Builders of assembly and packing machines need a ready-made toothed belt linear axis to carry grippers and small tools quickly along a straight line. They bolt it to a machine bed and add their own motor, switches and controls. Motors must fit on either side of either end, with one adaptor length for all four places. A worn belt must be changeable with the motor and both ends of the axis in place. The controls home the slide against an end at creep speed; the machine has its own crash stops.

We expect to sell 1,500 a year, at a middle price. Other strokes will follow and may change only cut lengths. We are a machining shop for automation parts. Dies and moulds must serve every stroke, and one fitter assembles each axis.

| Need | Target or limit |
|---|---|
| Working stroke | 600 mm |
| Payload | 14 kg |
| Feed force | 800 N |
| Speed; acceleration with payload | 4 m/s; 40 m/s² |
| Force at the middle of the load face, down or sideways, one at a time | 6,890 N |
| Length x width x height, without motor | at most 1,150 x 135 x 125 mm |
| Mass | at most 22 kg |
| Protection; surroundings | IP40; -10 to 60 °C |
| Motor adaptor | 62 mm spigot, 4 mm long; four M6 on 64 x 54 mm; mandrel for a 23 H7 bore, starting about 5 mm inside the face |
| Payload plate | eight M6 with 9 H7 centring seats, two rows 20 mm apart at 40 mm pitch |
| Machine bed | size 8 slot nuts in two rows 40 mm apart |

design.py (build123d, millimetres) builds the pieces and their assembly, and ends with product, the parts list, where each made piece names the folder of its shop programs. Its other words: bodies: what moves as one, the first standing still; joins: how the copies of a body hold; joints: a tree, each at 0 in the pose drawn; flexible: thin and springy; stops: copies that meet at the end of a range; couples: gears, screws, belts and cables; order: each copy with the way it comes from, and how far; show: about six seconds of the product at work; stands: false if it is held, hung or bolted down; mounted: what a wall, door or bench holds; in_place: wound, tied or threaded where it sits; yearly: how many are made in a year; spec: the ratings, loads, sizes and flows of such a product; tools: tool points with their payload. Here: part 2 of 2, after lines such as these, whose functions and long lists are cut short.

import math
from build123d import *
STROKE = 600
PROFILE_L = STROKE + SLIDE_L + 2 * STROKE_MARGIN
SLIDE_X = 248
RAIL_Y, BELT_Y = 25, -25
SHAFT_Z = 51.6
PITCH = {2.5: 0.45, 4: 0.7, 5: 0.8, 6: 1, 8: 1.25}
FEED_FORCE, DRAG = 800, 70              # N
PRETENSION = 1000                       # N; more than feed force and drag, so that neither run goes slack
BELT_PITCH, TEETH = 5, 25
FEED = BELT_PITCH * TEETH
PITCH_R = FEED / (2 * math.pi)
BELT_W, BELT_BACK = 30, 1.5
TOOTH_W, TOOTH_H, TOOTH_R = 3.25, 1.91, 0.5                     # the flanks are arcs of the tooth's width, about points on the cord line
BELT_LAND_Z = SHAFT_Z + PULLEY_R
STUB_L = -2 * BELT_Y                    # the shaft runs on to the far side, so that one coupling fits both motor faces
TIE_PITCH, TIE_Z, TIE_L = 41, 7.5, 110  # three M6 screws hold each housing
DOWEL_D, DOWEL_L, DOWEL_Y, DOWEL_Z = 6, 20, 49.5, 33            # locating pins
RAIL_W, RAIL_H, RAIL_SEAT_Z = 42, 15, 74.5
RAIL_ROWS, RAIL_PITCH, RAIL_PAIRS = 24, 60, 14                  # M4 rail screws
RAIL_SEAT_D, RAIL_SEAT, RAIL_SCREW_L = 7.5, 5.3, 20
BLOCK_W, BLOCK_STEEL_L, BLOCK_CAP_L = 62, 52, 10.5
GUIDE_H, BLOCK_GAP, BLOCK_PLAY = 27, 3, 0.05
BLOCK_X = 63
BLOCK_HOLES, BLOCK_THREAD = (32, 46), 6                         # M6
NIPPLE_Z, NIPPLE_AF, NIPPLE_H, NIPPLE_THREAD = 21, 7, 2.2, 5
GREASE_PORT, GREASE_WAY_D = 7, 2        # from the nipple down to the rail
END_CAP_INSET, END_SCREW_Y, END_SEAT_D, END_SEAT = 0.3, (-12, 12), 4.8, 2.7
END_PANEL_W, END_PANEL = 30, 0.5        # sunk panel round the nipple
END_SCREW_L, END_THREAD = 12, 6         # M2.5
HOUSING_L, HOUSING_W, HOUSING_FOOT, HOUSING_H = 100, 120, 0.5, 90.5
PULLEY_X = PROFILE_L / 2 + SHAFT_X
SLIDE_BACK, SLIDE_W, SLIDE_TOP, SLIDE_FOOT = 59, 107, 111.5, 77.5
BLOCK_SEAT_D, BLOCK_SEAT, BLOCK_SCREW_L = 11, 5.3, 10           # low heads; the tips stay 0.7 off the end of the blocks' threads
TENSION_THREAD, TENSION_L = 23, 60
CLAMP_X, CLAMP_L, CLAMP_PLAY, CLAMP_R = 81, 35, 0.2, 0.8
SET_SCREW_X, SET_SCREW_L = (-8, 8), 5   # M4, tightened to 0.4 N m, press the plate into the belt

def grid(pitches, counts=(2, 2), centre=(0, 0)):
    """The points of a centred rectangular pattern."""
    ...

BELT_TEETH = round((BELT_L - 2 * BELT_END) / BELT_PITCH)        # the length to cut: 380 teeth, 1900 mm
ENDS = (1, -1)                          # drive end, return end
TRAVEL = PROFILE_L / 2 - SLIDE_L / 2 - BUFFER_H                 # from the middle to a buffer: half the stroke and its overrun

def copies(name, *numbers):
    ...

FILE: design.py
def thread(size, start, end, male=False):
    return {"male": male, "d": size, "pitch": PITCH[size], "from": start, "to": end}


def put(names, way, travel):
    return {"put": names, "from": way, "travel": travel}


def end_steps(n, end, housing):
    """One end is built aside: the bearings are pressed onto the pulley, and the set goes into the housing."""
    far, near = 2 * n - 1, 2 * n
    return [
        {"group": f"pulley set {n}", "steps": [
            {"put": [f"Pulley-{n}"]},
            put([f"Belt guide washer-{far}"], [0, 1, 0], 25 + STUB_L), put([f"Belt guide washer-{near}"], [0, -1, 0], 25),
            put([f"Bearing inner ring-{far}", f"Bearing outer ring-{far}"], [0, 1, 0], 25 + STUB_L),
            put([f"Bearing inner ring-{near}", f"Bearing outer ring-{near}"], [0, -1, 0], 25)]},
        {"group": f"end {n}", "steps": [
            {"put": [housing]},
            put([f"@pulley set {n}"], [0, -1, 0], 80 + STUB_L), put([f"Retaining ring-{n}"], [0, -1, 0], 20),
            put(copies("Dowel", far, near), [-end, 0, 0], 25), put([f"Buffer-{n}"], [-end, 0, 0], 25)]},
        put([f"@end {n}"], [end, 0, 0], 40), put(copies("Housing screw", 3 * n - 2, 3 * n - 1, 3 * n), [end, 0, 0], 130)]


def block_steps(n, end):
    """A ball block runs onto the rail from the drive end."""
    return [
        {"group": f"block {n}", "steps": [
            {"put": [f"Ball block-{n}", *copies("Block end cap", 2 * n - 1, 2 * n)]},
            put(copies("End cap screw", 4 * n - 3, 4 * n - 2), [end, 0, 0], 20), put(copies("End cap screw", 4 * n - 1, 4 * n), [-end, 0, 0], 20),
            put([f"Grease nipple-{n}"], [end, 0, 0], 15)]},
        put([f"@block {n}"], [1, 0, 0], PROFILE_L / 2 - SLIDE_X - end * BLOCK_X + BLOCK_STEEL_L)]


def clamp_steps(n, end):
    """Above its housing a clamp is closed on the belt's end; with that end it goes down through the cap's opening and along the trough into the slide."""
    run = (PROFILE_L + CLAMP_L) / 2 + CLAMP_PLAY - CLAMP_X - end * SLIDE_X
    return [
        {"group": f"clamp {n}", "steps": [
            {"put": [f"Clamp body-{n}"]}, put([f"Clamp plate-{n}"], [-end, 0, 0], 60),
            put(copies("Clamp screw", 2 * n - 1, 2 * n), [0, 0, -1], 15)]},
        {"put": [f"@clamp {n}"], "path": [[end * run, 0, 0], [0, 0, 45]]}]


GUIDE = "wide recirculating ball linear guide, size 27: rail 42 x 15 with two blocks"
BEARING = "deep-groove ball bearing 16007-2RS C3, 35 x 62 x 9"
SHAFT_TORQUE = round((FEED_FORCE + DRAG) * PITCH_R, -2)             # N mm that the user's motor gives at the drive pulley
ANODISED = {"material": "aluminium 6063-T6", "finish": "aluminium"}

product = {
    "name": "Toothed belt linear axis, size 120, 600 mm stroke",
    "yearly": 1500,
    "pieces": {
        "Profile": {"folder": "profile", **ANODISED},
        "Drive housing": {"folder": "drive_housing", **ANODISED},
        "Return housing": {"folder": "return_housing", **ANODISED},
        "Pulley": {"folder": "pulley", "material": "stainless steel 303", "finish": "stainless steel"},
        "Belt guide washer": {"folder": "guide_washer", "material": "stainless steel 303", "finish": "stainless steel"},
        "Slide": {"folder": "slide", "material": "aluminium 6061-T6", "finish": "aluminium"},
        "Clamp body": {"folder": "clamp_body", "material": "stainless steel 304", "finish": "stainless steel"},
        "Clamp plate": {"folder": "clamp_plate", "material": "stainless steel 304", "finish": "stainless steel"},
        "Cap": {"folder": "cap", "material": "ABS", "finish": "#2f9fe3 plastic"},
        "Disc": {"folder": "disc", "material": "acetal (POM)", "finish": "black plastic", "flexible": True},
        "Buffer": {"folder": "buffer", "material": "TPU", "finish": "black rubber"},
        "Guide rail": {"bought": GUIDE, "material": "steel", "finish": "steel"},
        "Ball block": {"bought": GUIDE, "material": "steel", "finish": "steel", "grams": 400,
                       "threads": [thread(6, [x, y, GUIDE_H], [x, y, GUIDE_H - BLOCK_THREAD]) for x, y in grid(BLOCK_HOLES)]
                       + [thread(2.5, [s * BLOCK_STEEL_L / 2, y, NIPPLE_Z], [s * (BLOCK_STEEL_L / 2 - END_THREAD), y, NIPPLE_Z]) for s in ENDS for y in END_SCREW_Y]},
        "Block end cap": {"bought": GUIDE, "material": "acetal (POM)", "finish": "black plastic", "grams": 12,
                          "threads": [thread(6, [BLOCK_CAP_L - END_PANEL, 0, NIPPLE_Z], [BLOCK_CAP_L - GREASE_PORT, 0, NIPPLE_Z])]},
        "Rail tape": {"bought": "self-adhesive stainless cover tape for the guide rail, 0.3 thick", "material": "stainless steel", "finish": "stainless steel"},
        "Grease nipple": {"bought": "funnel grease nipple DIN 3405 M6", "material": "steel", "finish": "zinc steel", "grams": 2,
                          "threads": [thread(6, [0, 0, 0], [0, 0, -NIPPLE_THREAD], male=True)]},
        "Belt": {"bought": f"toothed belt S5M, high-torque grade, open length of {BELT_TEETH} teeth ({BELT_TEETH * BELT_PITCH} mm), {BELT_W} wide, polychloroprene with glass cords",
                 "material": "rubber CR", "finish": "black rubber", "grams": 240},
        "Bearing inner ring": {"bought": BEARING, "material": "steel", "finish": "blackened steel", "grams": 38},
        "Bearing outer ring": {"bought": BEARING, "material": "steel", "finish": "blackened steel", "grams": 72},
        "Retaining ring": {"bought": "internal circlip DIN 472 62 x 2", "material": "spring steel", "finish": "steel", "flexible": True},
        "End cap screw": {"bought": f"ISO4762 M2.5x{END_SCREW_L}"},
        "Rail screw": {"bought": f"ISO4762 M4x{RAIL_SCREW_L}"},
        "Housing screw": {"bought": f"ISO4762 M6x{TIE_L}", "finish": "zinc steel"},
        "Slide screw": {"bought": f"low-head socket screw DIN 7984 M6x{BLOCK_SCREW_L}", "material": "steel", "finish": "zinc steel",
                        "threads": [thread(6, [0, 0, 0], [0, 0, -BLOCK_SCREW_L], male=True)]},
        "Tension screw": {"bought": f"ISO4762 M8x{TENSION_L}", "finish": "zinc steel"},
        "Clamp screw": {"bought": f"ISO4026 M4x{SET_SCREW_L}"},
        "Dowel": {"bought": f"ISO2338 {DOWEL_D}x{DOWEL_L}"},
    },
    "bodies": {
        "frame": ["Profile-1"],
        "slide": ["Slide-1", *copies("Ball block", 1, 2), *copies("Block end cap", 1, 2, 3, 4), *copies("End cap screw", *range(1, 9)),
                  *copies("Grease nipple", 1, 2), *copies("Slide screw", *range(1, 9)),
                  *copies("Clamp body", 1, 2), *copies("Clamp plate", 1, 2), *copies("Clamp screw", 1, 2, 3, 4), *copies("Tension screw", 1, 2)],
        "drive pulley": ["Pulley-1", *copies("Belt guide washer", 1, 2), *copies("Bearing inner ring", 1, 2)],
        "return pulley": ["Pulley-2", *copies("Belt guide washer", 3, 4), *copies("Bearing inner ring", 3, 4)],
    },
    "joins": [
        ["Rail tape-1", "Guide rail-1", "glue"],
        *[[screw, "Profile-1", "glue"] for screw in copies("Rail screw", *range(1, 2 * RAIL_PAIRS + 1)) + copies("Housing screw", *range(1, 7))],
        *[[screw, "Slide-1", "glue"] for screw in copies("Tension screw", 1, 2)],
        *[[f"Slide screw-{k}", f"Ball block-{2 - (k - 1) // 4}", "glue"] for k in range(1, 9)],
        *[[f"Clamp screw-{k}", f"Clamp body-{(k + 1) // 2}", "glue"] for k in range(1, 5)],
        *[[f"Bearing inner ring-{k}", f"Pulley-{(k + 1) // 2}", "press"] for k in range(1, 5)],
        *[[piece, housing, how] for n, housing in ((1, "Drive housing-1"), (2, "Return housing-1"))
          for piece, how in ((f"Dowel-{2 * n - 1}", "press"), (f"Dowel-{2 * n}", "press"), (f"Buffer-{n}", "press"), (f"Disc-{n}", "press"), (f"Cap-{n}", "snap"), (f"Retaining ring-{n}", "snap"))],
        ["Disc-3", "Return housing-1", "press"],
    ],
    "joints": [
        {"name": "stroke", "type": "slide", "on": "frame", "moves": "slide", "at": [SLIDE_X, RAIL_Y, RAIL_SEAT_Z + RAIL_H], "axis": [1, 0, 0],
         "range": [-TRAVEL - SLIDE_X, TRAVEL - SLIDE_X]},
        {"name": "drive pulley", "type": "hinge", "on": "frame", "moves": "drive pulley", "at": [PULLEY_X, BELT_Y, SHAFT_Z], "axis": [0, 1, 0]},
        {"name": "return pulley", "type": "hinge", "on": "frame", "moves": "return pulley", "at": [-PULLEY_X, BELT_Y, SHAFT_Z], "axis": [0, 1, 0]},
    ],
    # The buffers stand 19.5 beyond each end of the 600 working stroke
    "stops": [{"joint": "stroke", "at": TRAVEL - SLIDE_X, "between": ["Slide-1", "Buffer-1"]},
              {"joint": "stroke", "at": -TRAVEL - SLIDE_X, "between": ["Slide-1", "Buffer-2"]}],
    "couples": [
        {"follows": "drive pulley", "drive": "stroke", "ratio": 360 / FEED, "between": ["Pulley-1", "Clamp plate-1"], "belt": "Belt-1"},
        {"follows": "return pulley", "drive": "stroke", "ratio": 360 / FEED, "between": ["Pulley-2", "Clamp plate-2"], "belt": "Belt-1"},
    ],
    "order": [
        {"put": ["Profile-1"]},
        put(["Guide rail-1"], [0, 0, 1], 30),
        put(copies("Rail screw", *range(1, 2 * RAIL_PAIRS + 1)), [0, 0, 1], 35),
        put(["Rail tape-1"], [0, 0, 1], 20),
        *block_steps(2, -1), *block_steps(1, 1),
        put(["Slide-1"], [0, 0, 1], 40),
        put(copies("Slide screw", *range(1, 9)), [0, 0, 1], 25),
        *end_steps(1, 1, "Drive housing-1"), *end_steps(2, -1, "Return housing-1"),
        # The belt goes down one opening, round the pulley, through the return chamber and up the other opening
        {"put": ["Belt-1"], "in_place": "threaded"},
        *clamp_steps(1, 1), *clamp_steps(2, -1),
        put(["Tension screw-1"], [1, 0, 0], 80), put(["Tension screw-2"], [-1, 0, 0], 80),
        put(copies("Cap", 1, 2), [0, 0, 1], 30),
        put(copies("Disc", 1, 2), [0, 1, 0], 15),
        put(["Disc-3"], [0, -1, 0], 15),
    ],
    "show": [{"move": {"stroke": STROKE / 2 - SLIDE_X}, "seconds": 0.6}, {"move": {"stroke": -STROKE / 2 - SLIDE_X}, "seconds": 2},
             {"move": {"stroke": -SLIDE_X}, "seconds": 1.2}, {"move": {"stroke": STROKE / 2 - SLIDE_X}, "seconds": 1.4}, {"move": {"stroke": 0}, "seconds": 0.8}],
    # A bare axis: motor, switches and cables are the user's, so it has no drives and no electrics
    "tools": [{"on": "Slide-1", "at": [SLIDE_X, RAIL_Y, SLIDE_TOP], "payload_kg": 14}],
    "stands": False,
    "mounted": ["Profile-1"],
    # Mass: about 10.5 kg plus 15 kg a metre of stroke. Loads: the guide's two ratings, the tight run's pull on its clamp, feed force and shaft torque
    "spec": {"size": [PROFILE_L + 2 * HOUSING_L, HOUSING_W, SLIDE_TOP], "grams": 19500, "ip": 40, "celsius": [-10, 60],
             "work": [{"drive": "drive pulley", "by": "motor", "out": "stroke", "travel": STROKE, "newtons": FEED_FORCE, "rated": SHAFT_TORQUE}],
             "loads": [{"on": "Slide-1", "newtons": 6890, "way": [0, 0, -1], "at": [SLIDE_X, RAIL_Y, SLIDE_TOP]},
                       {"on": "Slide-1", "newtons": 6890, "way": [0, 1, 0], "at": [SLIDE_X, RAIL_Y, SLIDE_TOP]},
                       {"on": "Clamp plate-1", "newtons": PRETENSION + FEED_FORCE, "way": [1, 0, 0], "at": [SLIDE_X + CLAMP_X, BELT_Y, BELT_LAND_Z - TOOTH_H]},
                       {"joint": "stroke", "newtons": FEED_FORCE}, {"joint": "drive pulley", "newton_metres": SHAFT_TORQUE / 1000}]},
}
